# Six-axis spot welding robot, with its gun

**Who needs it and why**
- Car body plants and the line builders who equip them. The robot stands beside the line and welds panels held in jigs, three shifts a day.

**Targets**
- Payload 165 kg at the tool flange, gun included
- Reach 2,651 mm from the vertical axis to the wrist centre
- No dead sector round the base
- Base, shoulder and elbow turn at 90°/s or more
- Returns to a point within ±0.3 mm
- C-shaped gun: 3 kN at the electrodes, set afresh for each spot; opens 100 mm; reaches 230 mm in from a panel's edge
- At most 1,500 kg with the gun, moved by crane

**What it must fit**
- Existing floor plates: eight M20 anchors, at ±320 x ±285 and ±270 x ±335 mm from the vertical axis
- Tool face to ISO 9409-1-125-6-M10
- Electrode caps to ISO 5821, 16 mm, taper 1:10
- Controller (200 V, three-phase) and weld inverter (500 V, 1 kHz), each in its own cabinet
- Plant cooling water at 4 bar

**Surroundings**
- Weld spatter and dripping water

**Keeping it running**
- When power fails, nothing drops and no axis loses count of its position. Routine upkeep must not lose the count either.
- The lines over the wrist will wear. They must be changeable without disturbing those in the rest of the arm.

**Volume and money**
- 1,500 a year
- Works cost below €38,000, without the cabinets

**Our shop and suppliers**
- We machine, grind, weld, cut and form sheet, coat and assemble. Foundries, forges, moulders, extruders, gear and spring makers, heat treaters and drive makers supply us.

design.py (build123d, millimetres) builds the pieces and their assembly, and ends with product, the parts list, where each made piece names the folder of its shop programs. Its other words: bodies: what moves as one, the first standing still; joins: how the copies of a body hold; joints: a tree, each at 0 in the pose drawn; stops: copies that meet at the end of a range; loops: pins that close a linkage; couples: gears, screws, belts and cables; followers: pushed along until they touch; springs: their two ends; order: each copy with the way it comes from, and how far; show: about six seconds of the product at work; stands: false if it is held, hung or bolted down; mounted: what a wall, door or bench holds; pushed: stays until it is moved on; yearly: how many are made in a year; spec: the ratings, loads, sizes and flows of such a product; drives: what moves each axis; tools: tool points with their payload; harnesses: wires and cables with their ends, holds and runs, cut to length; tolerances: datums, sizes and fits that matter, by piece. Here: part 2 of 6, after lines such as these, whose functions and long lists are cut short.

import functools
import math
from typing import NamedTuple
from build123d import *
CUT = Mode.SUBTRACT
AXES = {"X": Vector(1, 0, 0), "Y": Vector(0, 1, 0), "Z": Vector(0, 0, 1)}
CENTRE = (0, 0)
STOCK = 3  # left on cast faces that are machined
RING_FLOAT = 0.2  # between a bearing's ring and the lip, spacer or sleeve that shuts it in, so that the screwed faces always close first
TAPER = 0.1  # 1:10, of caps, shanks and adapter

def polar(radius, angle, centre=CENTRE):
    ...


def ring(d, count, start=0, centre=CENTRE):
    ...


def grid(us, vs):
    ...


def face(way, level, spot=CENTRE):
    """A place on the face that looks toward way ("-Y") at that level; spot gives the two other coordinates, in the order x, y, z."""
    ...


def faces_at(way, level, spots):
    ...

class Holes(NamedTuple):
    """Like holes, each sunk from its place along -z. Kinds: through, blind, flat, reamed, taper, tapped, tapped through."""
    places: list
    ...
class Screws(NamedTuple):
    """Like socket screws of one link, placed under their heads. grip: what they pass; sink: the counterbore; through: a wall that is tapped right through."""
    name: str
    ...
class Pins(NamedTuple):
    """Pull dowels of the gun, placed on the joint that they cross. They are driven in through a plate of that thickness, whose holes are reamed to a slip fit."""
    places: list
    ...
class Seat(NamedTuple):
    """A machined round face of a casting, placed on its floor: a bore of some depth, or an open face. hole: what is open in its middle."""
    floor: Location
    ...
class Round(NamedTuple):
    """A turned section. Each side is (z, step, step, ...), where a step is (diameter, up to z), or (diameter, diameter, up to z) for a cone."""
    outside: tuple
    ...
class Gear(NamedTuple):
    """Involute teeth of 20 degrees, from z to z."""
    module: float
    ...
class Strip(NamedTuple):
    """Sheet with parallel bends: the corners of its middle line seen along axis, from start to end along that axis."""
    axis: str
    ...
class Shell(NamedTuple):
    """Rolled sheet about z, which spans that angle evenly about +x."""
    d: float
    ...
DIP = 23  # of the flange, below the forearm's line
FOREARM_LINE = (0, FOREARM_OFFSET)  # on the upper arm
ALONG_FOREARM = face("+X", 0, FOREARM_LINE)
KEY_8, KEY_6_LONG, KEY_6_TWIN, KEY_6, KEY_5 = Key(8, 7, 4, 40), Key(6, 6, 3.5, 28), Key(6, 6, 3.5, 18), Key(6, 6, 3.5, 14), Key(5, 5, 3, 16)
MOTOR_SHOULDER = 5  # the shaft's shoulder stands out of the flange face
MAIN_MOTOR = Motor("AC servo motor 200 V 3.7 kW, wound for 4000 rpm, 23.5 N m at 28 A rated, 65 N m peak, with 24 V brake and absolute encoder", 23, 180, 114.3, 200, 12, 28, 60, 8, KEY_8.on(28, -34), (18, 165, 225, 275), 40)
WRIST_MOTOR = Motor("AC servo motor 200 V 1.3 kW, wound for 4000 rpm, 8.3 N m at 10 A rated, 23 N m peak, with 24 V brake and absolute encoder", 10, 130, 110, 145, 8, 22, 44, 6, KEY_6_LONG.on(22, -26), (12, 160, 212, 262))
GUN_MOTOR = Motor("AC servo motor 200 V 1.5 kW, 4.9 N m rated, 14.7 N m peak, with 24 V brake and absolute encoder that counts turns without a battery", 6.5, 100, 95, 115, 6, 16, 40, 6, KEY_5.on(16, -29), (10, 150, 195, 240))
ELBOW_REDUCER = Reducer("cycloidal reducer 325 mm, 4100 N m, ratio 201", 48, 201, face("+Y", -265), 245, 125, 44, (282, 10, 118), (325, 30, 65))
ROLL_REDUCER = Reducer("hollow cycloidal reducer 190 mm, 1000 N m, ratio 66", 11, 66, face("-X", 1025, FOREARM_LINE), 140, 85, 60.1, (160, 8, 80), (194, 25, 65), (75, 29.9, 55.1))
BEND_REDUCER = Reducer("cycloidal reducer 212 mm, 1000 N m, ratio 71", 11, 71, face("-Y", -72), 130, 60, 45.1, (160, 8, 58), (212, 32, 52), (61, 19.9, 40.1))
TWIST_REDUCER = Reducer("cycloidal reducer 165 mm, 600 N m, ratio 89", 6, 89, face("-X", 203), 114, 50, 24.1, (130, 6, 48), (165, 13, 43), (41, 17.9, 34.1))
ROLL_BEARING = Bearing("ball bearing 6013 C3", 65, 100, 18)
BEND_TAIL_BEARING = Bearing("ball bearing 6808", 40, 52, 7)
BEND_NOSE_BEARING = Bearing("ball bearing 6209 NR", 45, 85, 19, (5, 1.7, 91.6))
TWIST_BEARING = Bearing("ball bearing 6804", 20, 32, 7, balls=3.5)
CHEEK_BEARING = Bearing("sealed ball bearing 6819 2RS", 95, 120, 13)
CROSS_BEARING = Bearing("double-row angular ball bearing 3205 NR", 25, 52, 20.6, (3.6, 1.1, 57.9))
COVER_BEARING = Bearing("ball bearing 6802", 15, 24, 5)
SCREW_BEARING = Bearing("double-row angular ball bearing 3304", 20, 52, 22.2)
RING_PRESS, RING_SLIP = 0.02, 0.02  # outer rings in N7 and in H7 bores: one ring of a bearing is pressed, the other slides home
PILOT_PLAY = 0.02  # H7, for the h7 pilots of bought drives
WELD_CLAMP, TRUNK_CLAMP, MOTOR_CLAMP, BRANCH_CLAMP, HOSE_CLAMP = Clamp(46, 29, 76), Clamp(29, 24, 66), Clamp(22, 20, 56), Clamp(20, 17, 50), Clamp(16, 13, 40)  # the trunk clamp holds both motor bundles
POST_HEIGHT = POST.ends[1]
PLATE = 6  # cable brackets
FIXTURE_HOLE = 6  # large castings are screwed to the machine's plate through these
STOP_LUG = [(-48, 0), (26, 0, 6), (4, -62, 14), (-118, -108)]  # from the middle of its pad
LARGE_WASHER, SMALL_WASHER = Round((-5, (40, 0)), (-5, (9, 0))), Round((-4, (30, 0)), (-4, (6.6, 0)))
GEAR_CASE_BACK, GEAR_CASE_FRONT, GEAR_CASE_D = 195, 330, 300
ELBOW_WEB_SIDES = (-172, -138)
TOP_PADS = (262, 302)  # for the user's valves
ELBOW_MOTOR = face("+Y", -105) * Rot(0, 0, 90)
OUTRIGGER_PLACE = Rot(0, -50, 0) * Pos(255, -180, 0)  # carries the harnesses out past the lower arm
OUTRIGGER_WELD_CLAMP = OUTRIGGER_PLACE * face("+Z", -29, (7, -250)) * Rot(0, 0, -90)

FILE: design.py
OUTRIGGER_MOTOR_CLAMP = OUTRIGGER_PLACE * face("-Z", -35, (-7, -226)) * Rot(0, 0, -90)
OUTRIGGER_CLAMP_SCREWS = Screws("Outrigger clamp screw", "upper arm", WELD_CLAMP.screws(OUTRIGGER_WELD_CLAMP) + MOTOR_CLAMP.screws(OUTRIGGER_MOTOR_CLAMP), 6, 10, 4, through=PLATE)
CHIN_FACE = 218
CHIN_BRACKET = Strip("Y", [(CHIN_FACE + 3, 72), (CHIN_FACE + 3, -3), (470, -3)], -35, 205)
CHIN_OUTLINE = [(200, -35), (470, -35, 8), (470, 205, 8), (340, 205, 8), (340, 35, 20), (200, 35)]
JUNCTION_PLACE, JUNCTION_SIDE, JUNCTION_LEVELS = Pos(405, 160, 0), 84, (6, 66, 84)  # the wrist's harness parts here; tops of foot, socket and plug
JUNCTION_SCREWS = Screws("Junction screw", "upper arm", [JUNCTION_PLACE * Pos(*spot, JUNCTION_LEVELS[0]) for spot in grid((-52, 52), (-28, 28))], 6, 12, JUNCTION_LEVELS[0], through=PLATE)
JUNCTION_PLUG_SCREWS = Screws("Junction plug screw", "upper arm", [JUNCTION_PLACE * Pos(*spot, JUNCTION_LEVELS[2]) for spot in grid((-35, 35), (22,))], 6, 30, JUNCTION_LEVELS[2] - JUNCTION_LEVELS[1])
CHIN_SCREWS = Screws("Chin bracket screw", "upper arm", faces_at("+X", CHIN_FACE + PLATE, [(-18, 55), (18, 55)]), 8, 16, PLATE)
CHIN_WELD_CLAMP, CHIN_MOTOR_CLAMP = face("+Z", 0, (398, -10)), face("+Z", 0, (295, 0)) * Rot(0, 0, 180)
CHIN_CLAMP_SCREWS = Screws("Chin clamp screw", "upper arm", WELD_CLAMP.screws(CHIN_WELD_CLAMP) + MOTOR_CLAMP.screws(CHIN_MOTOR_CLAMP), 6, 10, 4, through=PLATE)

# the three spur pairs behind the forearm, along the forearm's line
ROLL_TEETH, BEND_TEETH, TWIST_TEETH = Gear(2, 56, 293, 311), Gear(2, 56, 256, 274), Gear(2, 56, 227, 242)
ROLL_PINION_TEETH, BEND_PINION_TEETH, TWIST_PINION_TEETH = (Gear(2, 28, GEAR_CASE_BACK - wheel.end - 1, GEAR_CASE_BACK - wheel.start + 1) for wheel in (ROLL_TEETH, BEND_TEETH, TWIST_TEETH))
ROLL_PINION, BEND_PINION, TWIST_PINION = (Round((gear.start, (gear.tip, gear.end), (38, -MOTOR_SHOULDER)), (gear.start, (WRIST_MOTOR.shaft, -MOTOR_SHOULDER))) for gear in (ROLL_PINION_TEETH, BEND_PINION_TEETH, TWIST_PINION_TEETH))
ROLL_PINION_FLOOR = ROLL_PINION_TEETH.start + 10  # its washer and screw are sunk, and run 10 clear of the forearm
ROLL_PINION = ROLL_PINION._replace(inside=(ROLL_PINION_TEETH.start, (32, ROLL_PINION_FLOOR), ROLL_PINION.inside[-1]))
WRIST_MOTOR_ANGLES = [270 + teeth * 360 / ROLL_TEETH.teeth for teeth in (0, -20, 20)]  # roll, bend, twist: round the forearm's line
ROLL_SHAFT, BEND_SHAFT, TWIST_SHAFT = (ALONG_FOREARM * Rot(0, 0, angle) for angle in WRIST_MOTOR_ANGLES)
ROLL_ROTOR, BEND_ROTOR, TWIST_ROTOR = (shaft * face("-Z", GEAR_CASE_BACK, (ROLL_TEETH.distance(ROLL_PINION_TEETH), 0)) * Rot(0, 0, 180 / ROLL_PINION_TEETH.teeth) for shaft in (ROLL_SHAFT, BEND_SHAFT, TWIST_SHAFT))
WRIST_MOTOR_SPOTS = [polar(ROLL_TEETH.distance(ROLL_PINION_TEETH), angle, FOREARM_LINE) for angle in WRIST_MOTOR_ANGLES]
WRIST_MOTORS = [face("-X", GEAR_CASE_BACK, spot) * Rot(0, 0, sockets) for spot, sockets in zip(WRIST_MOTOR_SPOTS, (0, -90, 0))]
WRIST_ROTORS = [ROLL_ROTOR, BEND_ROTOR, TWIST_ROTOR]
WRIST_MOTOR_SCREWS = Screws("Wrist motor screw", "upper arm", [screw for place in WRIST_MOTORS for screw in WRIST_MOTOR.screws(place)], 8, 25, 12)
ROLL_PINION_SCREW = Screws("Roll pinion screw", "roll rotor", [ROLL_ROTOR * face("-Z", ROLL_PINION_FLOOR - 4)], 6, 80, 67)
BEND_PINION_SCREW = Screws("Bend pinion screw", "bend rotor", [BEND_ROTOR * face("-Z", BEND_PINION_TEETH.start - 4)], 6, 55, 40)
TWIST_PINION_SCREW = Screws("Twist pinion screw", "twist rotor", [TWIST_ROTOR * face("-Z", TWIST_PINION_TEETH.start - 4)], 6, 20, 8)
GEAR_CASE_NIPPLE = Holes([face("+Z", 408, (TOP_PADS[0], 0))], 10, 42, "tapped through", 1)
GEAR_CASE_PLUG, ELBOW_PLUG = Holes([face("-Z", 100, (285, 0))], 10, 33, "tapped through", 1), Holes([ELBOW_MOTOR * Pos(0, 110)], 10, 30, "tapped through", 1)  # grease outlets
ELBOW_WEB_HOLES = Holes(faces_at("+Y", ELBOW_WEB_SIDES[1], [(108, 252), (165, 285), (172, 132)]), FIXTURE_HOLE, 34)
APRON_HOLES = Holes(faces_at("+X", 213, [(-90, 72), (-50, 42), (50, 42), (118, 72)]), FIXTURE_HOLE, 21)
ELBOW_SEATS = [
    Seat(face("-Y", -200), 414, hole=276), Seat(face("-Y", -135), ELBOW_REDUCER.body[0] + PILOT_PLAY, 65, 108), Seat(OUTRIGGER_PLACE * face("-Y", 0, (0, 8)), 90),
    Seat(ELBOW_MOTOR, 252, hole=108), Seat(face("+Y", -136), MAIN_MOTOR.pilot + PILOT_PLAY, 31, 115),
    Seat(face("+X", GEAR_CASE_FRONT, FOREARM_LINE), 310, hole=238), Seat(face("+X", 320, FOREARM_LINE), 246, 10, 236), Seat(face("+X", CHIN_FACE, (0, 45)), 80),
    *[Seat(place * Pos(0, 0, -6), WRIST_MOTOR.pilot + PILOT_PLAY, 6, 66) for place in WRIST_MOTORS],
]

# ---------------------------------------------------------------- forearm and its three nested shafts: z from the elbow along the forearm

FOREARM_SKIN = [(0, 319), (126, 319), (126, 327), (151, 327), (151, 350), (85, 353, 12), (84, 520, 60), (76, 545, 60), (76, 868, 20), (97, 892, 20), (97, 963), (0, 963)]
FOREARM_ROOM = [(0, 250), (42, 252), (42, 364, 5), (71, 380, 10), (71, 515, 40), (64, 540, 40), (64, 886, 8), (42, 894, 4), (42, 916), (72, 916, 5), (72, 1030), (0, 1033)]
FOREARM_FLANGE = Round((322, (245.85, GEAR_CASE_FRONT), (296, 356)))
ROLL_SEAL, ROLL_BEARING_AT = (74, 90, 7), 326
# a steel cartridge keeps the roll bearing's fit as the aluminium warms, and its lip shuts the ring in against the forearm
CARTRIDGE = Round((316, (146, FOREARM_FLANGE.ends[0]), (115.92, 343.5)), (316, (90, ROLL_BEARING_AT - RING_FLOAT), (ROLL_BEARING.d - RING_PRESS, 343.5)))
CARTRIDGE_SCREWS = Screws("Cartridge screw", "upper arm", [ALONG_FOREARM * place for place in faces_at("-Z", CARTRIDGE.ends[0], ring(132, 6))], 5, 16, 6)
SOCKET_SEAL, SOCKET_SEAL_AT = (75, 95, 10), 906  # in a wall that shuts the roll reducer's grease room
FOREARM_PAD = face("-X", -99, (0, 912))
FOREARM_THREADS = Holes([Rot(0, 0, angle) * face("-X", -76, (0, 775)) for angle in (-15, 15)], 6, 6, "tapped")  # for a user's cable saddle
FOREARM_CLAMP = face("+X", 86, (0, 412)) * Rot(0, 0, -90)
FOREARM_SEATS = [Seat(face("-Z", FOREARM_FLANGE.ends[0]), 256, hole=106), Seat(face("-Z", 344), 116 + PILOT_PLAY, 22, 84), Seat(face("-Z", 352), ROLL_SEAL[1], 8, 84), Seat(face("+Z", 960), 200, hole=150), Seat(face("+Z", 936), ROLL_REDUCER.body[0] + PILOT_PLAY, 24, 140),
                 Seat(face("+Z", SOCKET_SEAL_AT), *SOCKET_SEAL[1:], 84), Seat(FOREARM_CLAMP, 104)]
FOREARM_SCREWS = Screws("Forearm screw", "upper arm", [ALONG_FOREARM * Pos(*spot, 348) for spot in ring(270, 12, 15)], 10, 35, 18, 4)
FOREARM_DOWEL = ALONG_FOREARM * Pos(*polar(135, 90), GEAR_CASE_FRONT)
FOREARM_CLAMP_SCREWS = Screws("Forearm clamp screw", "upper arm", WELD_CLAMP.screws(ALONG_FOREARM * FOREARM_CLAMP), 6, 12, 4)
ROLL_CASE_SCREWS = Screws("Roll case screw", "upper arm", [ALONG_FOREARM * Pos(*spot, 1000) for spot in ring(177, 12, 15)], 8, 55, 40)
FOREARM_PLUGS = Holes([face("-Y", -97, (0, 926)), face("+Y", 97, (0, 926))], 10, 26, "tapped through", 1)  # grease in and out; flush, as the roll bracket passes over them
FOREARM_FIXTURE_SPOTS = [polar(137, angle) for angle in (30, 150, 210, 330)]
FOREARM_FIXTURE_HOLES = Holes(faces_at("+Z", 351, FOREARM_FIXTURE_SPOTS), FIXTURE_HOLE, 13)
SLEEVE = Shell(300, 179.5, GEAR_CASE_FRONT + 1, 705)
SLEEVE_PLACES = [ALONG_FOREARM * Rot(0, 0, 180), ALONG_FOREARM]  # right, left
SLEEVE_HOLES = Holes([Rot(0, 0, angle) * face("+X", SLEEVE.d / 2, (0, 340)) for angle in (-60, 0, 60)], 7, 3)
SLEEVE_SCREWS = Screws("Sleeve screw", "upper arm", [half * hole for half in SLEEVE_PLACES for hole in SLEEVE_HOLES.places], 6, 12, SLEEVE.thickness)
SLEEVE_WINDOW = (-72, -8, 368, 456)  # where the harness comes in: angles, then z
SLEEVE_BAND = Shell(SLEEVE.d + 6, SLEEVE.angle, 625, SLEEVE.end, 3)  # two halves, which bridge the sleeve's seams at its mouth
BAND_PLACES = [place * Rot(0, 0, 90) for place in SLEEVE_PLACES]
BAND_HOLES = Holes([Rot(0, 0, angle) * face("+X", SLEEVE_BAND.d / 2, (0, 684)) for angle in (-80, -10, 10, 80)], 5, 4)
BAND_SCREWS = Screws("Band screw", "upper arm", [half * hole for half in BAND_PLACES for hole in BAND_HOLES.places], 4, 6, SLEEVE_BAND.thickness, through=SLEEVE.thickness + 1)
EDGE_TRIM = [(146, 695), (148, 695), (148, SLEEVE.end), (153, SLEEVE.end), (153, 695), (155, 695), (155, 709, 3), (146, 709, 3)]

# Seals at both ends of the gaps between the shafts keep the grease of wrist and gear case apart, each with its bearings
BEND_TAIL_SEAL, BEND_NOSE_SEAL, TWIST_SHAFT_SEAL = (42, 52, 4), (55, 72, 8), (22, 28, 4)
BEND_TAIL_SEAL_PLACE, BEND_NOSE_SEAL_PLACE, TWIST_SHAFT_SEAL_PLACES = face("+Z", 290), face("-Z", 1141), [face("+Z", 259), face("-Z", 1128)]
# The twist shaft's mitre gear overhangs two bearings: needles take its side load, and the ball bearing behind them its thrust
TWIST_BEARING_AT, MITRE_BEARING_AT = 1130, 1167
ROLL_TAIL = Round((279, (65, 290), (62, 294), (65.01, 344), (74, 352), (65, 372), (58.9, 387)), (279, (BEND_TAIL_BEARING.d + RING_SLIP, 294), (48, 387)))  # M65 x 2
ROLL_TUBE = Round((372, (65, 868)), (372, (59, 868)), 0)
ROLL_SOCKET = Round((853, (SOCKET_SEAL[0], 935)), (853, (65.1, 868), (60, 935)), 1)
ROLL_WHEEL = Round((293, (ROLL_TEETH.tip, 311), (76, 326)), (293, (65, 326)))
ROLL_WHEEL_KEY, ROLL_INPUT_KEY = KEY_6.on(65, 305), KEY_6_LONG.on(60, 108)
ROLL_INPUT = Round((5, (60, 30), (74, 55), (60, 125)), (5, (48, 125)))
BEND_TAIL = Round((247, (40, 254), (37.6, 257), (40.01, 286), (BEND_TAIL_SEAL[0], 298), (40, 312), (33.9, 327)), (247, (TWIST_BEARING.d + RING_SLIP, 257), (TWIST_SHAFT_SEAL[1], 263), (25, 327)), 0.3)  # M40 x 1.5
BEND_TUBE = Round((312, (40, 1110)), (312, (34, 1110)), 0)
BEND_NOSE = Round((1095, (33.9, 1110), (40, 1126), (51, BEND_NOSE_SEAL[0], 1131), (BEND_NOSE_SEAL[0], 1144), (45.01, 1163), (44.98, 1183)),
                  (1095, (25, 1124), (TWIST_SHAFT_SEAL[1], TWIST_BEARING_AT), (TWIST_BEARING.d + RING_SLIP, 1183)))
BEND_WHEEL = Round((256, (BEND_TEETH.tip, 274), (43.6, 279)), (256, (40, 279)), 0.3)
BEND_WHEEL_KEY, BEND_NOSE_KEY = KEY_6.on(40, 266), KEY_6.on(45, 1171)
TWIST_TAIL = Round((220, (20, 226), (18.4, 228), (20.01, 255), (TWIST_SHAFT_SEAL[0], 267), (20, 278), (13.9, 293)), edge=0.3)  # M20 x 1; it ends 5 off the gear room's cast floor
TWIST_TUBE = Round((278, (20, 1108)), (278, (14, 1108)), 0)
TWIST_NOSE = Round((1093, (13.9, TWIST_TUBE.ends[1]), (20, 1120), (TWIST_SHAFT_SEAL[0], TWIST_BEARING_AT), (20.01, 1183), (19.99, 1207)), edge=0.3)
CENTRE_HOLE = 4  # in the nose's end, for the tailstock
TWIST_SPACER = Round((TWIST_BEARING_AT + TWIST_BEARING.width, (23.5, MITRE_BEARING_AT)), (TWIST_BEARING_AT + TWIST_BEARING.width, (20.1, MITRE_BEARING_AT)), 0.2)
MITRE_SPACER = Round((1183, (23.5, 1185)), (1183, (20.05, 1185)), 0.1)  # faced to set the backlash of the mitre gears
TWIST_WHEEL = Round((TWIST_TEETH.start, (TWIST_TEETH.tip, TWIST_TEETH.end), (30, 247), (23.6, 248)), (TWIST_TEETH.start, (20, 248)), 0.3)
# Axis 6 has two keys in every hub: at its peak of 34 N m they bear 75 MPa at most, counted as one and a half.
TWIST_WHEEL_KEY, TWIST_NOSE_KEY = KEY_6_TWIN.on(20, 237.5, twin=True), KEY_6_TWIN.on(20, 1196, twin=True)
LOCKNUTS = {20: (1, 32, 6), 25: (1.5, 38, 7), 40: (1.5, 58, 9), 65: (2, 85, 12)}  # DIN 981: pitch, outside, width

# ---------------------------------------------------------------- wrist: from the wrist centre

BEND_MITRE, TWIST_MITRE = (2.5, 32, 14, 45, 57, 62), (2, 24, 11, 20, 36, 40)  # module, teeth, face, bore, hub, apex to back
BEND_INPUT = Round((-30, (44.98, -10), (54, -2), (45, 20), (60, 40), (45, 58)))
TWIST_INPUT = Round((4, (24, 18), (40, 34), (24, 51), (19.99, 73)))
BEND_INPUT_KEY, TWIST_INPUT_KEY = KEY_6.on(45, -19), KEY_6_TWIN.on(20, 62, twin=True)
NECK = [(0, -208), (79, -208), (79, -176, 3), (66, -170, 4), (56, -148, 20), (56, -10), (0, -8)]
KNUCKLE = [(0, -75 - STOCK), (91, -75 - STOCK), (92, -58, 8), (66, -42, 10), (64, 0), (62, 58 + STOCK, 3), (0, 58 + STOCK)]
NECK_PAD = face("+Y", 65, (-132, 0))
NECK_RIB = [(-180, 50), (-180, 77), (-172, 77, 4), (-128, 54)]
NOSE_BEARING_AT = -81
NOSE_RING_SEAT = NOSE_BEARING_AT + BEND_NOSE_BEARING.snap_ring[0]
WRIST_SEATS = [Seat(face("-X", -205), 166, hole=134), Seat(face("-X", -200), ROLL_REDUCER.carrier + PILOT_PLAY, 5, 88),
               Seat(face("-X", NOSE_RING_SEAT), 94, 200 + NOSE_RING_SEAT, 79), Seat(face("-X", -58), BEND_NOSE_BEARING.d + RING_SLIP, -58 - NOSE_RING_SEAT, 86, lead_in=0),
               Seat(face("-Y", -75), 200, hole=124), Seat(face("-Y", -72), BEND_REDUCER.carrier + PILOT_PLAY, 3, 90), Seat(face("+Y", 58), 132, hole=56), Seat(face("+Y", 42), 62, 16, 62), Seat(NECK_PAD, 60)]
WRIST_ROOM_D = 90
WRIST_PLUG = Holes([face("-Z", -64.5)], 10, 20.5, "tapped through", 1)  # grease outlet
ROLL_CARRIER_SCREWS = Screws("Roll carrier screw", "wrist", faces_at("-X", -274, ring(116, 10)), 10, 90, 74, 11)
BEND_CARRIER_SCREWS = Screws("Bend carrier screw", "wrist", faces_at("-Y", -121, ring(109, 12, 15)), 10, 65, 49, 11)
CHEEK_FLOOR = 80
CROSS_BEARING_AT, CROSS_RING_SEAT, CROSS_RING_ROOM = CHEEK_FLOOR + 2 - CROSS_BEARING.width, CHEEK_FLOOR + 2 - CROSS_BEARING.snap_ring[0], 59
WRIST_TRUNNION = Round((46, (61.95, 58), (95.01, 77), (102, CHEEK_FLOOR)), (46, (46, 58), (CROSS_BEARING.d + RING_SLIP, CROSS_RING_SEAT), (CROSS_RING_ROOM, CHEEK_FLOOR)))
CHEEK_BEARING_AT = 64
CHEEK_SPACER = Round((58, (102, CHEEK_BEARING_AT - RING_FLOAT)), (58, (95.2, CHEEK_BEARING_AT - RING_FLOAT)))
BEARING_SLEEVE = Round((-200, (93.8, NOSE_BEARING_AT - RING_FLOAT)), (-200, (66, -92), (BEND_NOSE_SEAL[1], NOSE_BEARING_AT - RING_FLOAT)))  # leads the thrust of the mitre gears into the roll reducer
SLEEVE_GLAND = (90.9, -101, -98)  # for its O-ring: diameter, from z, to z
WRIST_TRUNNION_SCREWS = Screws("Wrist trunnion screw", "wrist", faces_at("+Y", 70, ring(77, 6, 30)), 6, 20, 12, 10)
CHEEK_WHEEL_TEETH, CHEEK_PINION_TEETH = Gear(2, 76, 86, 99), Gear(2, 36, 85, 100)
CROSS = (CHEEK_WHEEL_TEETH.distance(CHEEK_PINION_TEETH), 0)  # the second cross shaft
CROSS_SHAFT = Round((18, (19.99, 40), (24, 56), (31, CROSS_BEARING_AT), (25.01, 98), (22.6, 101), (25, 108), (18, 109), (15.01, 114)))  # M25 x 1.5
CHEEK_WHEEL = Round((82, (33, 86), (CHEEK_WHEEL_TEETH.tip, 99)), (82, (25, 99)))
CHEEK_PINION = Round((18, (19.99, 40), (23, 60), (25.01, 82), (31, 85), (CHEEK_PINION_TEETH.tip, 100), *CROSS_SHAFT.outside[-2:]))
CROSS_MITRE_KEY, CHEEK_WHEEL_KEY = KEY_6_TWIN.on(20, 29, twin=True), KEY_6.on(25, 90, twin=True)
CHEEK_PINION_CLOCK = (180 + DIP * CHEEK_WHEEL_TEETH.teeth) / CHEEK_PINION_TEETH.teeth
CHEEK_PINION_PLACE = face("+Y", 0, CROSS) * Rot(0, 0, CHEEK_PINION_CLOCK)

FORK_FRONT = 160
RIGHT_CHEEK, LEFT_CHEEK = (-104, -78), (62, 102)
CHEEK_D = 216
GEAR_CHEEK, GEAR_POCKET = (200, 104), (166, 84)  # diameters about the two cross shafts
FORK_BRIDGE = [(-100, -72, 22), (98, -58, 22), (98, 58, 22), (-100, 72, 22)]
FORK_PLUGS = Holes([Pos(CROSS[0], 0) * Rot(0, angle, 0) * Pos(0, 0, 38) for angle in (-25, -155)], 10, 10.5, "tapped through", 1)  # grease in and out
BEND_BRACKET_PAD = face("-Z", -61, (137, 82))
FORK_FIXTURE_HOLES = [Holes(faces_at(way, level, [polar(92, angle) for angle in (90, 150, 210, 270)]), FIXTURE_HOLE, depth) for way, level, depth in (("-Y", -98, 20), ("+Y", LEFT_CHEEK[1] + STOCK, 43))]
FORK_SEATS = [Seat(face("-Y", RIGHT_CHEEK[0]), 222, hole=154), Seat(face("-Y", RIGHT_CHEEK[1] + 1), BEND_REDUCER.body[0] + PILOT_PLAY, 27, 161),
              Seat(face("+Y", LEFT_CHEEK[1], (32, 0)), 276), Seat(face("+Y", LEFT_CHEEK[0] - 1), CHEEK_BEARING.d + RING_SLIP, 18, 121),
              Seat(face("+Y", CHEEK_FLOOR, CROSS), 70, hole=46), Seat(face("+Y", CROSS_RING_SEAT, CROSS), CROSS_RING_ROOM, CHEEK_FLOOR - CROSS_RING_SEAT, 46, 0),
              Seat(face("+Y", 48, CROSS), CROSS_BEARING.d + RING_SLIP, CROSS_RING_SEAT - 48, 53, 0.4),
              Seat(face("+X", FORK_FRONT), 172, hole=124), Seat(face("+X", 151), TWIST_REDUCER.body[0] + PILOT_PLAY, 9, 56)]
BEND_CASE_SCREWS = Screws("Bend case screw", "fork", faces_at("-Y", -115, ring(184, 12, 15)), 8, 25, 11, 9)
BEND_COVER = Round((124, (212, 134), (196, 184, 146), (184, 168, 150), (36, 32, 152)), (124, (160.1, 142), (0, 152)), 1)
BEND_COVER_SCREWS = Screws("Bend cover screw", "fork", faces_at("-Y", -129, ring(199, 6)), 5, 12, 5, 17)
BEND_COVER_NIPPLE = Holes([face("-Y", -150, (55, -25))], 10, 8, "tapped through", 1)
BEND_COVER_PLUG = BEND_COVER_NIPPLE._replace(places=[face("-Y", -BEND_COVER.ends[1])], depth=10)
GEAR_COVER_TOP, GEAR_COVER_CEILING = 119, 111
GEAR_COVER_SEATS = [Holes(faces_at("-Y", 109, [CENTRE, CROSS]), COVER_BEARING.d + RING_SLIP, 5.05, "reamed"), Holes(faces_at("-Y", 114, [CENTRE, CROSS]), 21, 1, "flat")]  # take the thrust of both cross shafts
GEAR_COVER_SPOTS = [*[polar(91, angle) for angle in (75, 128, 180, 232, 285)], *[polar(47.5, angle, CROSS) for angle in (-65, 65)]]
GEAR_COVER_SCREWS = Screws("Gear cover screw", "fork", faces_at("+Y", 112, GEAR_COVER_SPOTS), 4, 20, 10, 7)
TWIST_CASE_SCREWS = Screws("Twist case screw", "fork", faces_at("+X", 181, ring(146, 10, 18)), 8, 35, 21, 9)
TOOL_FLANGE = Round((-25, (160, 0)), (-25, (TWIST_REDUCER.carrier + 0.03, -22), (0, -8), (80, 0)), 1)  # ISO 9409-1-125-6-M10, with its 80 H7 recess
# friction holds the flange to 2160 N m, and two dowels take an emergency stop
FLANGE_SCREWS = Screws("Flange screw", "gun", faces_at("+X", -9, ring(100, 12, 15)), 8, 25, 13, 9)
CARRIER_DOWEL_SPOTS = ring(64, 2)
CARRIER_DOWELS = faces_at("+X", -22, CARRIER_DOWEL_SPOTS)
DOWEL_SLOT = (12, 10.06)  # length along the radius, width: the pilot alone centres the flange, and the dowels only key it
FLANGE_DOWEL = face("+X", 0, polar(62.5, 90))

ROLL_BRACKET = Strip("Z", [(-112, 68), (-163, 68), (-163, 106), (-350, 106), (-400, 84), (-600, 84)], -48, 48, radius=6)
ROLL_BRACKET_OUTLINE = [(-100, -25), (-205, -25), (-225, -48), (-275, -48), (-295, -20), (-490, -20), (-510, -38), (-610, -38), (-610, 38), (-510, 38), (-490, 20), (-295, 20), (-275, 48), (-225, 48), (-205, 25), (-100, 25)]
ROLL_RIB = [(-114, 71), (-153, 71), (-160, 78), (-160, 109, 12), (-350.6, 109), (-400.6, 87, 8), (-505, 87), (-505, 92), (-350, 129, 30), (-146, 129, 20), (-114, 80)]  # welded along its back
ROLL_BRACKET_SCREWS = Screws("Roll bracket screw", "wrist", [NECK_PAD * Pos(*spot, PLATE) for spot in grid((-9, 9), (-15, 15))], 8, 16, PLATE)
LOOP_CLAMP, WRIST_CLAMP = face("+Y", 87, (-555, 0)) * Rot(0, 0, -40), face("+Y", 109 + POST_HEIGHT, (-250, 0)) * Rot(0, 0, -90)
LOOP_CLAMP_SCREWS = Screws("Loop clamp screw", "wrist", WELD_CLAMP.screws(LOOP_CLAMP), 6, 10, 4, through=PLATE)
WRIST_POST_SCREWS = Screws("Wrist post screw", "wrist", WELD_CLAMP.screws(WRIST_CLAMP), 6, 50, 44, through=PLATE)
# The fork's clamp leads the harness down and outward, into the loop that axis 6 takes up
BEND_BRACKET_KNEE, BEND_BRACKET_ANGLE, BEND_BRACKET_LEG = (118, -64), -45, 52
BEND_BRACKET = Strip("X", [(68, -64), BEND_BRACKET_KNEE, polar(BEND_BRACKET_LEG, BEND_BRACKET_ANGLE, BEND_BRACKET_KNEE)], 118, 156, radius=6)
BEND_BRACKET_SCREWS = Screws("Bend bracket screw", "fork", [BEND_BRACKET_PAD * Pos(x, 0, PLATE) for x in (-9, 9)], 8, 16, PLATE)
FORK_CLAMP = Pos(137, *BEND_BRACKET.line[-1]) * Rot(BEND_BRACKET_ANGLE, 0, 0) * Pos(0, 0, PLATE / 2) * Rot(0, 0, -50)
FORK_CLAMP_SCREWS = Screws("Fork clamp screw", "fork", WELD_CLAMP.screws(FORK_CLAMP), 6, 10, 4, through=PLATE)

# ---------------------------------------------------------------- gun: x from the tool flange, z up

SPACER_PLACE = Rot(45, 0, 0)
SPACER_LENGTH, SPACER_FLANGE = 135, 16
SPACER_OUTLINE = [(-108, -108, 107), (108, -108, 107), (108, 118, 22), (-108, 118, 22)]
SPACER_WEB = (78, 96, 0, 96)  # y, y, z, z
SPACER_ROOT = 8  # radius where the webs meet the flanges
SPACER_TAB = [(-62, 100), (62, 100), (54, 172, 12), (-54, 172, 12)]
SPACER_SEATS = [Seat(face("-X", 0), 160.1, 5, 70), Seat(face("+X", SPACER_LENGTH), 226, hole=70)]
SPACER_FIXTURE_HOLES = [Holes(faces_at(way, level, [(-66, 107), (66, 107), (0, -98)]), FIXTURE_HOLE, 21) for way, level in (("-X", -5), ("+X", SPACER_LENGTH + STOCK))]
SPACER_SCREWS = Screws("Spacer screw", "gun", faces_at("+X", SPACER_FLANGE - 1, ring(125, 6)), 10, 30, SPACER_FLANGE - 1, SPACER_LENGTH - SPACER_FLANGE + 1)
SPACER_CLAMP = SPACER_PLACE * face("-X", SPACER_LENGTH - SPACER_FLANGE - 2, (0, 150)) * Rot(0, 0, 180)
SPACER_CLAMP_SCREWS = Screws("Spacer clamp screw", "gun", WELD_CLAMP.screws(SPACER_CLAMP), 6, 16, 4, through=SPACER_FLANGE)

GUN_HALF, GUN_PLATE, ACTUATOR_HALF, C_ARM_HALF = 72, 15, 32, 22
MOUNTING_PLATE = (SPACER_LENGTH, 165, -78, 82)  # x, x, z, z
CROSS_PLATE = (378, 402, -65, 120)
MOUNTING_SCREWS = Screws("Mounting screw", "gun", faces_at("+X", 165, ring(125, 6, 30)), 10, 45, 30, through=SPACER_FLANGE + 2)
HANGER_PLATE = [(137, -35, 4), (245, -35, 10), (262, -65, 8), (402, -65, 6), (402, 82, 6), (137, 82, 4)]
HANGER_SLOT = ((282, 27), 170, 14)  # middle, length, width
HANGER_SPOTS = {"mounting": [(150, 54), (150, 16), (150, -6)], "transformer": [(231, -8), (337, -8), (231, 62), (337, 62)], "cross": [(390, -37), (390, 55)]}
HANGER_REAR_SCREWS, TRANSFORMER_SCREWS, HANGER_FRONT_SCREWS = (
    Screws(name, "gun", faces_at("-Y", -GUN_HALF - GUN_PLATE, spots) + faces_at("+Y", GUN_HALF + GUN_PLATE, spots), 10, 30, GUN_PLATE)
    for name, spots in zip(("Hanger rear screw", "Transformer screw", "Hanger front screw"), HANGER_SPOTS.values()))
MOUNTING_PINS = Pins(faces_at("+X", SPACER_LENGTH, grid((-60, 60), (-60,))), MOUNTING_PLATE[1] - SPACER_LENGTH)  # each joint from flange to actuator has two dowels
HANGER_PIN_SPOTS = [(150, 71), (150, -24)], [(390, 71), (390, -54)]
HANGER_REAR_PINS, HANGER_FRONT_PINS = (Pins(faces_at("-Y", -GUN_HALF, spots) + faces_at("+Y", GUN_HALF, spots), GUN_PLATE) for spots in HANGER_PIN_SPOTS)
TRANSFORMER = (190, 372, -90, 205)
TERMINAL_BOX = (225, 345, 262)  # x, x, top
WELD_SOCKET = (-30, 46, 209, 252, 4)  # on its front: size 10 B, with four 63 A contacts and an earth contact
GUN_CLAMP = face("-Y", -62, (315, 150)) * Rot(0, 0, -55)
GUN_CLAMP_SCREWS = Screws("Gun clamp screw", "gun", WELD_CLAMP.screws(GUN_CLAMP), 6, 12, 4)
SIDE_PLATE = [(402, -275), (462, -275, 8), (462, -25, 20), (602, -25, 6), (602, 120, 6), (402, 120)]
SIDE_CLAMP = face("+Y", ACTUATOR_HALF + GUN_PLATE, (432, -173)) * Rot(0, 0, -90)
SIDE_CLAMP_SCREWS = Screws("Hose clamp screw", "gun", HOSE_CLAMP.screws(SIDE_CLAMP), 6, 16, 4, through=GUN_PLATE)
CROSS_PLATE_SCREWS = Screws("Cross plate screw", "gun", faces_at("-X", 387, grid((-39.5, 39.5), (-54, 10, 100))), 8, 30, 15, 9)
CROSS_PLATE_PINS = Pins(faces_at("-X", CROSS_PLATE[1], grid((-39.5, 39.5), (-25, 75))), CROSS_PLATE[1] - CROSS_PLATE[0])
RAM = (565, 0)
ELECTRODE = (612, 0)
ACTUATOR_ENDS, ACTUATOR_BORE = (-140, 205), 48
ACTUATOR_OUTLINE = [(528, -ACTUATOR_HALF), (602, -ACTUATOR_HALF), (602, ACTUATOR_HALF), (528, ACTUATOR_HALF)]
ACTUATOR_SPOTS = grid((538, 592), (-5, 100))
ACTUATOR_SCREWS = Screws("Actuator screw", "gun", faces_at("-Y", -47, ACTUATOR_SPOTS) + faces_at("+Y", 47, ACTUATOR_SPOTS), 8, 30, GUN_PLATE)
ACTUATOR_PIN_SPOTS = [(538, 80), (592, 22)]
ACTUATOR_PINS = Pins(faces_at("-Y", -ACTUATOR_HALF, ACTUATOR_PIN_SPOTS) + faces_at("+Y", ACTUATOR_HALF, ACTUATOR_PIN_SPOTS), GUN_PLATE)
ACTUATOR_FRONT, ACTUATOR_COVER = ACTUATOR_OUTLINE[1][0], [(-31, -132, 3), (31, -132, 3), (31, 197, 3), (-31, 197, 3)]
ACTUATOR_WINDOW = Holes([face("+X", ACTUATOR_FRONT, (0, 135))], 25, 18)  # for greasing the ball screw
ACTUATOR_COVER_SCREWS = Screws("Actuator cover screw", "gun", faces_at("+X", ACTUATOR_FRONT + 2, grid((-24, 24), range(-110, 176, 57))), 4, 8, 2)
ACTUATOR_CORNERS = grid((537, 593), (-24, 24))

STOP_ROD_SPOT = (RAM[0], 56)
RAM_GUIDE_OUTLINE = [(528, -32, 4), (602, -32, 4), (602, 32, 4), (580, 32, 7), (580, 71, 14), (550, 71, 14), (550, 32, 7), (528, 32, 4)]
RAM_GUIDE_ENDS = (-163, ACTUATOR_ENDS[0])
RAM_GUIDE_SCREWS = Screws("Ram guide screw", "gun", faces_at("-Z", -156, ACTUATOR_CORNERS), 6, 30, 16, 7)
RAM_WIPER, ROD_WIPER = (36, 44, 7), (12, 18, 5)  # flush in the guide's mouth, they scrape the spatter off
RAM_GUIDE_BORES = [Holes([face("+Z", ACTUATOR_ENDS[0] - sunk, spot)], d, depth, "reamed") for spot, d, sunk, depth in ((RAM, 44, 0, 3.5), (RAM, 36, 3.5, 19.5), (STOP_ROD_SPOT, 18, 0, 23))]
RAM_GUIDE_BORES += [Holes([face("-Z", RAM_GUIDE_ENDS[0], RAM)], *RAM_WIPER[1:], "reamed")]
RAM_WIPER_PLACE, ROD_WIPER_PLACE = faces_at("+Z", RAM_GUIDE_ENDS[0], [RAM, STOP_ROD_SPOT])
# New caps meet after 87 mm. The ram can go 20 mm further, for the spring of the C arm and for dressed caps, before its collar is 5 mm off the bush.
RAM_TUBE = Round((-225, (35.9, 40), (45, 65)), (-225, (0, -94), (27, 43), (35, 65)))  # M35 x 1.5
RAM_BUSH = Round((-143, (43.97, ACTUATOR_ENDS[0]), (50.08, -72)), (-143, (36.06, -72)))  # it centres the ram guide, and both take the moment of the offset electrode
RAM_BUSH_SEAT = Holes([face("-Z", ACTUATOR_ENDS[0], RAM)], 50, RAM_BUSH.ends[1] - ACTUATOR_ENDS[0], "reamed")
HOLDER_ENDS = (-240, -195)
STOP_ROD = Round((-220, (11.03, HOLDER_ENDS[1]), (12, -33)), edge=0)
STOP_ROD_BUSH = Round((RAM_GUIDE_ENDS[0] + ROD_WIPER[2], (18.06, RAM_GUIDE_ENDS[1]), (22, RAM_GUIDE_ENDS[1] + 2)), (RAM_GUIDE_ENDS[0] + ROD_WIPER[2], (12.2, RAM_GUIDE_ENDS[1] + 2)), 0.3)  # insulates
THRUST_BEARING_AT = ACTUATOR_ENDS[1] - 4  # sunk into the housing, it centres the gear case
BALL_SCREW = Round((-60, (25, THRUST_BEARING_AT), (20, 256)))
BALL_NUT = Round((49, (35, RAM_TUBE.ends[1]), (44, 115)), (49, (25.1, 115)))
BALL_LEAD = 10

GUN_WHEEL_TEETH, GUN_IDLER_TEETH, GUN_PINION_TEETH = Gear(1.5, 44, 235, 249), Gear(1.5, 36, 235, 249), Gear(1.5, 28, -44, -30)
GUN_TRAIN = Pos(*RAM, 0) * Rot(0, 0, -98)  # x runs from the ball screw to the motor
GUN_IDLER_PLACE = GUN_TRAIN * Pos(GUN_WHEEL_TEETH.distance(GUN_IDLER_TEETH), 0, 0)
GUN_ROTOR = GUN_IDLER_PLACE * face("-Z", ACTUATOR_ENDS[1], (GUN_IDLER_TEETH.distance(GUN_PINION_TEETH), 0))
GUN_MOTOR_SPOT = (GUN_ROTOR.position.X, GUN_ROTOR.position.Y)
GUN_MOTOR_PLACE = face("-Z", ACTUATOR_ENDS[1], GUN_MOTOR_SPOT) * Rot(0, 0, 180)
GUN_WHEEL_AT = THRUST_BEARING_AT + SCREW_BEARING.width
GUN_WHEEL = Round((GUN_WHEEL_AT, (29, 235), (GUN_WHEEL_TEETH.tip, 249)), (GUN_WHEEL_AT, (20, 249)))
GUN_WHEEL_KEY = KEY_6.on(20, 239)
GUN_IDLER = Round((235, (GUN_IDLER_TEETH.tip, 249)), (235, (31.98, 245), (27, 249)))
IDLER_PIN = Round((213, (12.03, 231), (17, 235), (11.99, 244.8)))
IDLER_WASHER = Round((245, (18, 246.6)), (245, (6.4, 246.6)), 0)  # ISO 7093, M6
IDLER_SCREW = Screws("Idler screw", "gun", [GUN_IDLER_PLACE * Pos(0, 0, IDLER_WASHER.ends[1])], 6, 10, 1.8)
GUN_PINION = Round((-44, (GUN_PINION_TEETH.tip, -30), (30, -MOTOR_SHOULDER)), (-44, (GUN_MOTOR.shaft, -MOTOR_SHOULDER)))
GUN_PINION_SCREW = Screws("Gun pinion screw", "gun rotor", [GUN_ROTOR * face("-Z", -48)], 6, 20, 8)
GUN_CASE = [(497, -162, 6), (613, -162, 6), (613, 48, 6), (497, 48, 6)]
GUN_CASE_ROOM = [(515, -140, 16), (603, -140, 16), (603, 38, 12), (515, 38, 12)]
GUN_CASE_FLOOR, GUN_CASE_TOP, GUN_LID = 231, 264, 6
GUN_CASE_BORES = [Holes([face("-Z", ACTUATOR_ENDS[1], RAM)], SCREW_BEARING.d - RING_PRESS, GUN_WHEEL_AT - ACTUATOR_ENDS[1], "reamed"), Holes([face("+Z", GUN_CASE_FLOOR, RAM)], 44, 8, "flat"),
                  Holes([GUN_MOTOR_PLACE], GUN_MOTOR.pilot, 5, "reamed"), Holes([face("+Z", GUN_CASE_FLOOR, GUN_MOTOR_SPOT)], 50, 22, "flat"),
                  Holes([GUN_IDLER_PLACE * Pos(0, 0, GUN_CASE_FLOOR)], 12, 26, "reamed")]
GUN_CASE_SCREWS = Screws("Gun case screw", "gun", faces_at("+Z", 224, ACTUATOR_CORNERS), 6, 30, 19, 7)
GUN_MOTOR_SCREWS = Screws("Gun motor screw", "gun", GUN_MOTOR.screws(GUN_MOTOR_PLACE), 6, 20, 10)
GUN_LID_SCREWS = Screws("Gun lid screw", "gun", faces_at("+Z", GUN_CASE_TOP + GUN_LID, grid((506, 608), (-150, -55, 38))), 4, 16, GUN_LID)

HOLDER_OUTLINE = [(535, -80, 3), (565, -80, 3), (565, -31, 8), (634, -22, 12), (634, 22, 12), (594, 22, 8), (578, 69, 10), (535, 69, 10)]
RAM_CUP = Round((-228, (42, HOLDER_ENDS[1]), (50, -193)), (-228, (9, RAM_TUBE.ends[0]), (35.95, -193)), 0.3)  # insulates the holder from the ram
HOLDER_BUSH = Round((-243, (42, HOLDER_ENDS[0]), (11.9, -228.2)), (-243, (8.5, -228.2)), 0.3)  # and from its screw
SMALL_SPRING_WASHER = Round((0, (18, 2)), (0, (8.4, 2)), 0)  # DIN 6796, M8: it follows the laminate as it settles
HOLDER_SCREW_AT = HOLDER_BUSH.ends[0] + LARGE_WASHER.ends[0] - SMALL_SPRING_WASHER.ends[1]
# The holder's screw is tightened to 11 kN: 10 MPa on the bush under its large washer, 14 on the cup's floor. Two ceramic dowels key the ram to the holder
HOLDER_SCREW = Screws("Holder screw", "ram", [face("-Z", HOLDER_SCREW_AT, RAM)], 8, 40, RAM_TUBE.ends[0] - HOLDER_SCREW_AT)
RAM_DOWEL, RAM_DOWEL_SPOTS = Round((-236, (6.01, -216))), ring(23, 2, 90, RAM)
RAM_DOWEL_HOLES, CUP_DOWEL_HOLES = Holes(faces_at("-Z", RAM_TUBE.ends[0], RAM_DOWEL_SPOTS), 6, 10, "reamed"), Holes(faces_at("-Z", RAM_CUP.ends[0], RAM_DOWEL_SPOTS), 6.2, 3)
HOLDER_DOWEL_HOLES = Holes(faces_at("-Z", HOLDER_ENDS[0], RAM_DOWEL_SPOTS), 6, 12, "reamed")
WATERWAY = 5
HOLDER_PORTS = Holes(faces_at("+Y", 22, [(ELECTRODE[0], -203), (ELECTRODE[0], -218)]), 8, 7, "tapped", 1)  # water in, water out
HOLDER_BORES = [Holes([face("+Z", HOLDER_ENDS[1], RAM)], 42, 33, "reamed"), Holes([face("+Z", HOLDER_ENDS[1], STOP_ROD_SPOT)], 11, 45, "reamed"),
                Holes([face("-Z", HOLDER_ENDS[0], RAM)], 12, 12), Holes([face("-Z", HOLDER_ENDS[0], ELECTRODE)], 25.68, 18, "taper"),
                Holes([face("-Z", -222, ELECTRODE)], 9, 7, "flat"), Holes([face("-Z", -215, ELECTRODE)], 4.8, 8, "flat"), Holes([face("-Z", -207, ELECTRODE)], 4, 6, "flat"), Holes(HOLDER_PORTS.places, WATERWAY, 22, "blind")]
TIP_GAP, LOWER_TIP = 87, -560
PORT_RING, PORT_GLAND = (8, 2), (12, 1.5)  # O-rings of the water: bore and cord; diameter and depth
# Adapter, shanks and caps hold and seal on 1:10 tapers, drawn 0.02 tight as they sit when driven home
ADAPTER = Round((-370, (22, -330), (32, -243), (26, 24.1, -224)), (-370, (15.98, 14.38, -354), (9, -224)))
CAP = Round((0, (6, 13, 2.5), (13, 16, 6), (16, 20)), (0, (0, 9), (10.9, 12, 20)), 0.3)  # ISO 5821, 16 mm, taper 1:10
UPPER_SHANK, LOWER_SHANK = (Round((12, (11.22, 12.22, 22), (16, length - 14), (16, 14.6, length)), (12, (8, length)), 0.3) for length in (117, 144))
UPPER_ELECTRODE, LOWER_ELECTRODE = face("+Z", LOWER_TIP + TIP_GAP, ELECTRODE), face("-Z", LOWER_TIP, ELECTRODE)
UPPER_WATER_TUBE, LOWER_WATER_TUBE = (Round((9.2, (5, length)), (9.2, (3.5, length)), 0) for length in (266, 159))  # held between their seat and the cap
HORN_LINE = (0, -712)
HORN_PLACE = face("+X", 0, HORN_LINE)
HORN = Round((422, (45, 636)), edge=1)
HORN_WAYS, HORN_WAY_D = [(0, -722), (0, -708)], 8  # flow and return, drilled from both ends and plugged at the tip
HORN_GLANDS, HORN_PLUGS = Holes(faces_at("-X", HORN.ends[0], HORN_WAYS), *PORT_GLAND, "flat"), Holes(faces_at("+X", HORN.ends[1], HORN_WAYS), 10, 10, "tapped", 1)
HORN_BORES = [Holes([face("+Z", -689.5, ELECTRODE)], 22, 2.2, "flat"), Holes([face("+Z", -691.7, ELECTRODE)], 15.81, 14, "taper"), Holes([face("+Z", -705.7, ELECTRODE)], 9, 6, "flat"),
              Holes([face("+Z", -711.7, ELECTRODE)], 4.8, 7.3, "flat")]
HORN_LUG = [(432, -730), (432, -753, 8), (481, -753, 8), (481, -730)]  # the nose is slit through this lug, and two screws draw it shut
SLIT_WIDTH, SLIT_SAW, SLIT = 3, 63, grid((525, 440), (-763,))
HORN_SCREWS = Screws("Horn screw", "gun", faces_at("-Y", -18, grid((447, 469), (-741.5,))), 8, 40, 18 + SLIT_WIDTH / 2, 8, through=24 - SLIT_WIDTH / 2)
C_ARM_TOP = -72  # its tang runs up between the side plates
C_ARM = [(365, -208, 6), (408, -208, 8), (408, C_ARM_TOP, 6), (452, C_ARM_TOP, 6), (452, -285, 20), (476, -320, 8), (350, -385, 35), (350, -688, 42), (440, -688), (440, -738), (281, -768, 65), (281, -358, 45), (365, -280, 25)]
C_ARM_NOSE = [(0, 385), (20, 390, 10), (32, 420, 20), (32, 484), (0, 486)]
C_ARM_CHEEK, C_ARM_RUN_OUT = -276, 63  # its head is milled down to here on both sides
C_ARM_SEATS = [Seat(face("+X", 482, HORN_LINE), 70)]
C_ARM_BORE = Holes([face("+X", 482, HORN_LINE)], 45, 482 - HORN.ends[0], "reamed")
# The water runs from the head to the horn in two channels, milled into the far side of the arm under a soldered cover
CHANNELS = [[(380, -263), (380, -289), (308, -365), (308, -693), (337, -722), (346, -722)], [(394, -249), (394, -295), (322, -371), (322, -687), (343, -708), (346, -708)]]
CHANNEL_WIDTH, CHANNEL_FLOOR, RECESS_WIDTH, RECESS_FLOOR = 6, 14, 18, 20
C_ARM_PORTS = Holes(faces_at("-X", 366.5, [(0, line[0][1]) for line in CHANNELS]), 8, 6.5, "tapped", 1)
C_ARM_WAYS = [Holes(faces_at("+Y", RECESS_FLOOR, [line[end] for line in CHANNELS for end in (0, -1)]), CHANNEL_WIDTH, RECESS_FLOOR + 2, "blind"),
              Holes([place * Pos(0, 0, 3) for place in C_ARM_PORTS.places], 13.5, 3, "flat"), C_ARM_PORTS,
              *[Holes([place], WATERWAY, line[0][0] - place.position.X, "blind") for place, line in zip(C_ARM_PORTS.places, CHANNELS)]]
FOOT_WAYS = Holes(faces_at("+X", HORN.ends[0], HORN_WAYS), 6.5, HORN.ends[0] - CHANNELS[0][-1][0], "blind")
# The tang is held at two stations, each with a dowel in laminate bushes between two screws. Steel pads spread the screws' 17 kN to 14 MPa on the laminate;
# friction then holds 1370 N m against the electrodes' 1080, and the dowels alone would too
C_ARM_STATIONS, PAD_SPOTS = grid((430,), (-106, -240)), grid((0,), (-22, 22))
C_ARM_SPOTS = [(x + u, z + v) for x, z in C_ARM_STATIONS for u, v in PAD_SPOTS]
CLAMP_PAD, CLAMP_PAD_THICKNESS = [(-23, -33, 4), (23, -33, 4), (23, 33, 4), (-23, 33, 4)], 8
PAD_LINER, PAD_LINER_THICKNESS = [(-25, -35, 4), (25, -35, 4), (25, 35, 4), (-25, 35, 4)], 5
TANG_DOWEL, DOWEL_BUSH = Round((0, (16, 90)), edge=1.6), Round((-GUN_PLATE, (21.98, -0.2)), (-GUN_PLATE, (16.02, -0.2)), 0.3)
TANG_DOWEL_HOLES = Holes(faces_at("-Y", -C_ARM_HALF, C_ARM_STATIONS), 16, 2 * C_ARM_HALF, "reamed")
C_ARM_FIXTURE_HOLES = Holes(faces_at("+Y", C_ARM_HALF + 2, [(330, -738), (430, -305), (432, -173)]), FIXTURE_HOLE, 2 * C_ARM_HALF + 4)
C_ARM_PADS = [face(way, side * (ACTUATOR_HALF + GUN_PLATE), spot) for way, side in (("-Y", -1), ("+Y", 1)) for spot in C_ARM_STATIONS]
C_ARM_BUSHES = [place * Pos(*spot, PAD_LINER_THICKNESS) for place in C_ARM_PADS for spot in PAD_SPOTS]
C_ARM_SCREWS = Screws("C arm screw", "gun", [place * Pos(0, 0, CLAMP_PAD_THICKNESS + SMALL_SPRING_WASHER.ends[1]) for place in C_ARM_BUSHES], 8, 60, 40, through=2 * C_ARM_HALF)
INSULATOR = [(404, -273, 4), (456, -273, 4), (456, C_ARM_TOP, 4), (404, C_ARM_TOP, 4)]
INSULATING_BUSH = Round((-GUN_PLATE - PAD_LINER_THICKNESS, (11.9, -0.3)), (-GUN_PLATE - PAD_LINER_THICKNESS, (8.5, -0.3)), 0.3)

# Both poles are insulated from the frame, so that no weld current passes a guide, the ball screw or the robot.
FIXED_CONDUCTOR = [(254, -90), (254, -108, 2), (288, -108, 7), (288, -250, 8), (396, -250, 4), (396, -220, 4), (320, -220, 8), (320, -90)]
FIXED_CONDUCTOR_SIDES = (-47, -C_ARM_HALF)
MOVING_CONDUCTOR = [(294, -90), (294, -108, 2), (352, -108, 7), (352, -200, 8), (458, -200, 7), (458, -264, 3), (480, -264), (480, -172, 4), (374, -172, 7), (374, -90)]
MOVING_CONDUCTOR_SIDES = (-76, -51)
SPRING_WASHER = Round((0, (23, 2.5)), (0, (10.5, 2.5)), 0)  # DIN 6796, M10, pressed flat at 22 kN: it spreads the load, and follows the copper as it settles
TERMINAL_SCREWS = Screws("Terminal screw", "gun", faces_at("-Z", -108 - SPRING_WASHER.ends[1], [(268, -34.5), (308, -63.5), (333, -63.5)]), 10, 40, 18 + SPRING_WASHER.ends[1])
CONDUCTOR_SCREW = Screws("Conductor screw", "gun", [face("-Y", -47 - SPRING_WASHER.ends[1], (381, -235))], 10, 45, 25 + SPRING_WASHER.ends[1])
SHUNT = Strip("Y", [(488, -264), (488, -112), (573, -112), (573, -241)], -82, -45, 16, 34)
SHUNT_PLATE, SHUNT_PLATE_THICKNESS, SHUNT_SPOTS = [(-18, -23, 3), (18, -23, 3), (18, 23, 3), (-18, 23, 3)], 5, [(0, -12), (0, 12)]  # presses the leaves together
SHUNT_ENDS = [face("+X", x + SHUNT.thickness / 2, (-63.5, z + 23.5)) for x, z in (SHUNT.line[0], SHUNT.line[-1])]
SHUNT_PACK = SHUNT_PLATE_THICKNESS + SPRING_WASHER.ends[1]
SHUNT_FIXED_SCREWS, SHUNT_MOVING_SCREWS = (Screws(name, link, [end * Pos(*spot, SHUNT_PACK) for spot in SHUNT_SPOTS], 10, 45, SHUNT_PACK + SHUNT.thickness, through=through)
                                           for name, link, end, through in zip(("Shunt fixed screw", "Shunt moving screw"), ("gun", "ram"), SHUNT_ENDS, (22, 30)))
MANIFOLD = [(200, -60, 4), (250, -60, 4), (250, 60, 4), (200, 60, 4)]
MANIFOLD_ENDS = (-130, TRANSFORMER[2])
WATER_PORTS = grid((213, 237), (-32, 32))  # under the transformer: a flow and a return for each electrode
MANIFOLD_PORTS = Holes(faces_at("-Z", MANIFOLD_ENDS[0], WATER_PORTS), 8, 7, "tapped", 1)
MANIFOLD_GLANDS = Holes(faces_at("+Z", MANIFOLD_ENDS[1], WATER_PORTS), *PORT_GLAND, "flat")
MANIFOLD_SCREWS = Screws("Manifold screw", "gun", faces_at("-Z", MANIFOLD_ENDS[0], [(225, -50), (225, 50)]), 6, 50, 40)


# ---------------------------------------------------------------- sketches and features that pieces share


def outline(corners):
    """A sketch through corners (u, v), or (u, v, radius) where they are rounded."""
    points = [corner[:2] for corner in corners]
    clockwise = sum(a[0] * b[1] - a[1] * b[0] for a, b in zip(points, points[1:] + points[:1])) < 0
    with BuildSketch() as sketch:
        Polygon(*(points[::-1] if clockwise else points), align=None)
        for u, v, radius in (corner for corner in corners if len(corner) == 3):
            fillet(sketch.vertices().sort_by_distance((u, v, 0))[0], radius)
    return sketch.sketch


def oblong(u0, u1, v0, v1, radius=0):
    return outline([(*corner, radius) if radius else corner for corner in ((u0, v0), (u1, v0), (u1, v1), (u0, v1))])


def discs(d, *spots):
    with BuildSketch() as sketch:
        with Locations(*(spots or [CENTRE])):
            Circle(d / 2)
    return sketch.sketch


def slot(spot, length, width, angle=0):
    with BuildSketch() as sketch:
        with Locations(spot):
            SlotOverall(length, width, rotation=angle)
    return sketch.sketch


def ribbons(lines, width):
    """What a cutter of that width clears along some lines."""
    with BuildSketch() as sketch:
        for a, b in ((Vector(a), Vector(b)) for line in lines for a, b in zip(line, line[1:])):
            SlotCenterPoint((a + b) / 2, b, width)
    return sketch.sketch


def teardrop(large, small, distance):
    """Two circles on the u axis, and their tangents."""
    angle = math.degrees(math.acos((large - small) / 2 / distance))
    a, b = polar(large / 2, angle), polar(small / 2, angle, (distance, 0))
    with BuildSketch() as sketch:
        with BuildLine():
            ThreePointArc(a, (-large / 2, 0), (a[0], -a[1]))
            Line((a[0], -a[1]), (b[0], -b[1]))
            ThreePointArc((b[0], -b[1]), (distance + small / 2, 0), b)
            Line(b, a)
        make_face()
    return sketch.sketch


def across(axis, level):
    return {"X": Plane.YZ.offset(level), "Y": Plane.XZ.offset(-level), "Z": Plane.XY.offset(level)}[axis]


def pad(sketch, axis, start, end, mode=Mode.ADD, draft=0, crown=0, rounded=0, at=Location()):
    """Extrudes a sketch along an axis. crown rounds the far edge, rounded both edges."""
    way = AXES[axis] * math.copysign(1, end - start)
    solids = []
    for flat in (across(axis, start) * sketch).faces():
        flat = flat if flat.normal_at().dot(way) > 0 else -flat
        solid = extrude(flat, abs(end - start), taper=draft, mode=Mode.PRIVATE).solid()
        if crown or rounded:
            levels = solid.edges().group_by(Axis((0, 0, 0), way))
            solid = solid.fillet(crown or rounded, levels[-1] + (levels[0] if rounded else []))
        solids.append(at * solid)
    add(solids, mode=mode)


def spin(corners, at=Location(), mode=Mode.ADD):
    """Revolves a section of corners (radius, z) about the z of a place."""
    add(at * revolved(corners), mode=mode)


def turn(section, at=Location(), mode=Mode.ADD):
    corners = section.side(False) + section.side(True)[::-1]
    spin([b for a, b in zip(corners[-1:] + corners, corners) if a != b], at, mode)


def bosses(places, d, depth):
    """Cast bosses under machined faces, with their stock."""
    boss = revolved([(0, -depth), (d / 2 + 0.1 * depth, -depth), (d / 2, STOCK), (0, STOCK)])
    add([place * boss for place in places])


def head_pockets(places, d):
    """Cast pockets, which sink the heads of the fixture's screws under a machined face."""
    pocket = revolved([(0, 0), (d / 2, 0), (d / 2 + 1, 12), (0, 12)])
    add([place * pocket for place in places], mode=CUT)


def stop_lugs(places, start, end):
    """The lugs behind two stop pads, from y to y."""
    for place, side in zip(places, (1, -1)):
        pad(outline(STOP_LUG), "Y", side * (start - place.position.Y), side * (end - place.position.Y), rounded=3, at=place)


def revolved(corners):
    return revolve(Plane.XZ * outline(corners), Axis.Z, mode=Mode.PRIVATE).solid()


def drill(*sets, within=Location()):
    tools = []
    for holes in sets:
        radius, depth = holes.d / 2, holes.depth
        corners = [(0, 0), (radius, 0), (radius, -depth), (0, -depth)]
        if holes.kind == "blind":
            corners[-1] = (0, -depth - 0.6 * radius)
        if holes.kind == "taper":
            corners[2] = (radius - TAPER * depth / 2, -depth)
        if holes.kind == "reamed":
            corners[1:2] = [(radius + 0.4, 0), (radius, -0.4)]
        if holes.kind == "tapped":
            core, deep = holes.drilled
            corners[-1:] = [(core / 2, -depth), (core / 2, -deep), (0, -deep - 0.3 * core * (core <= 25))]
        hole = revolved(corners)
        tools += [place * hole for place in holes.within(within).places]
    if tools:
        add(tools, mode=CUT)
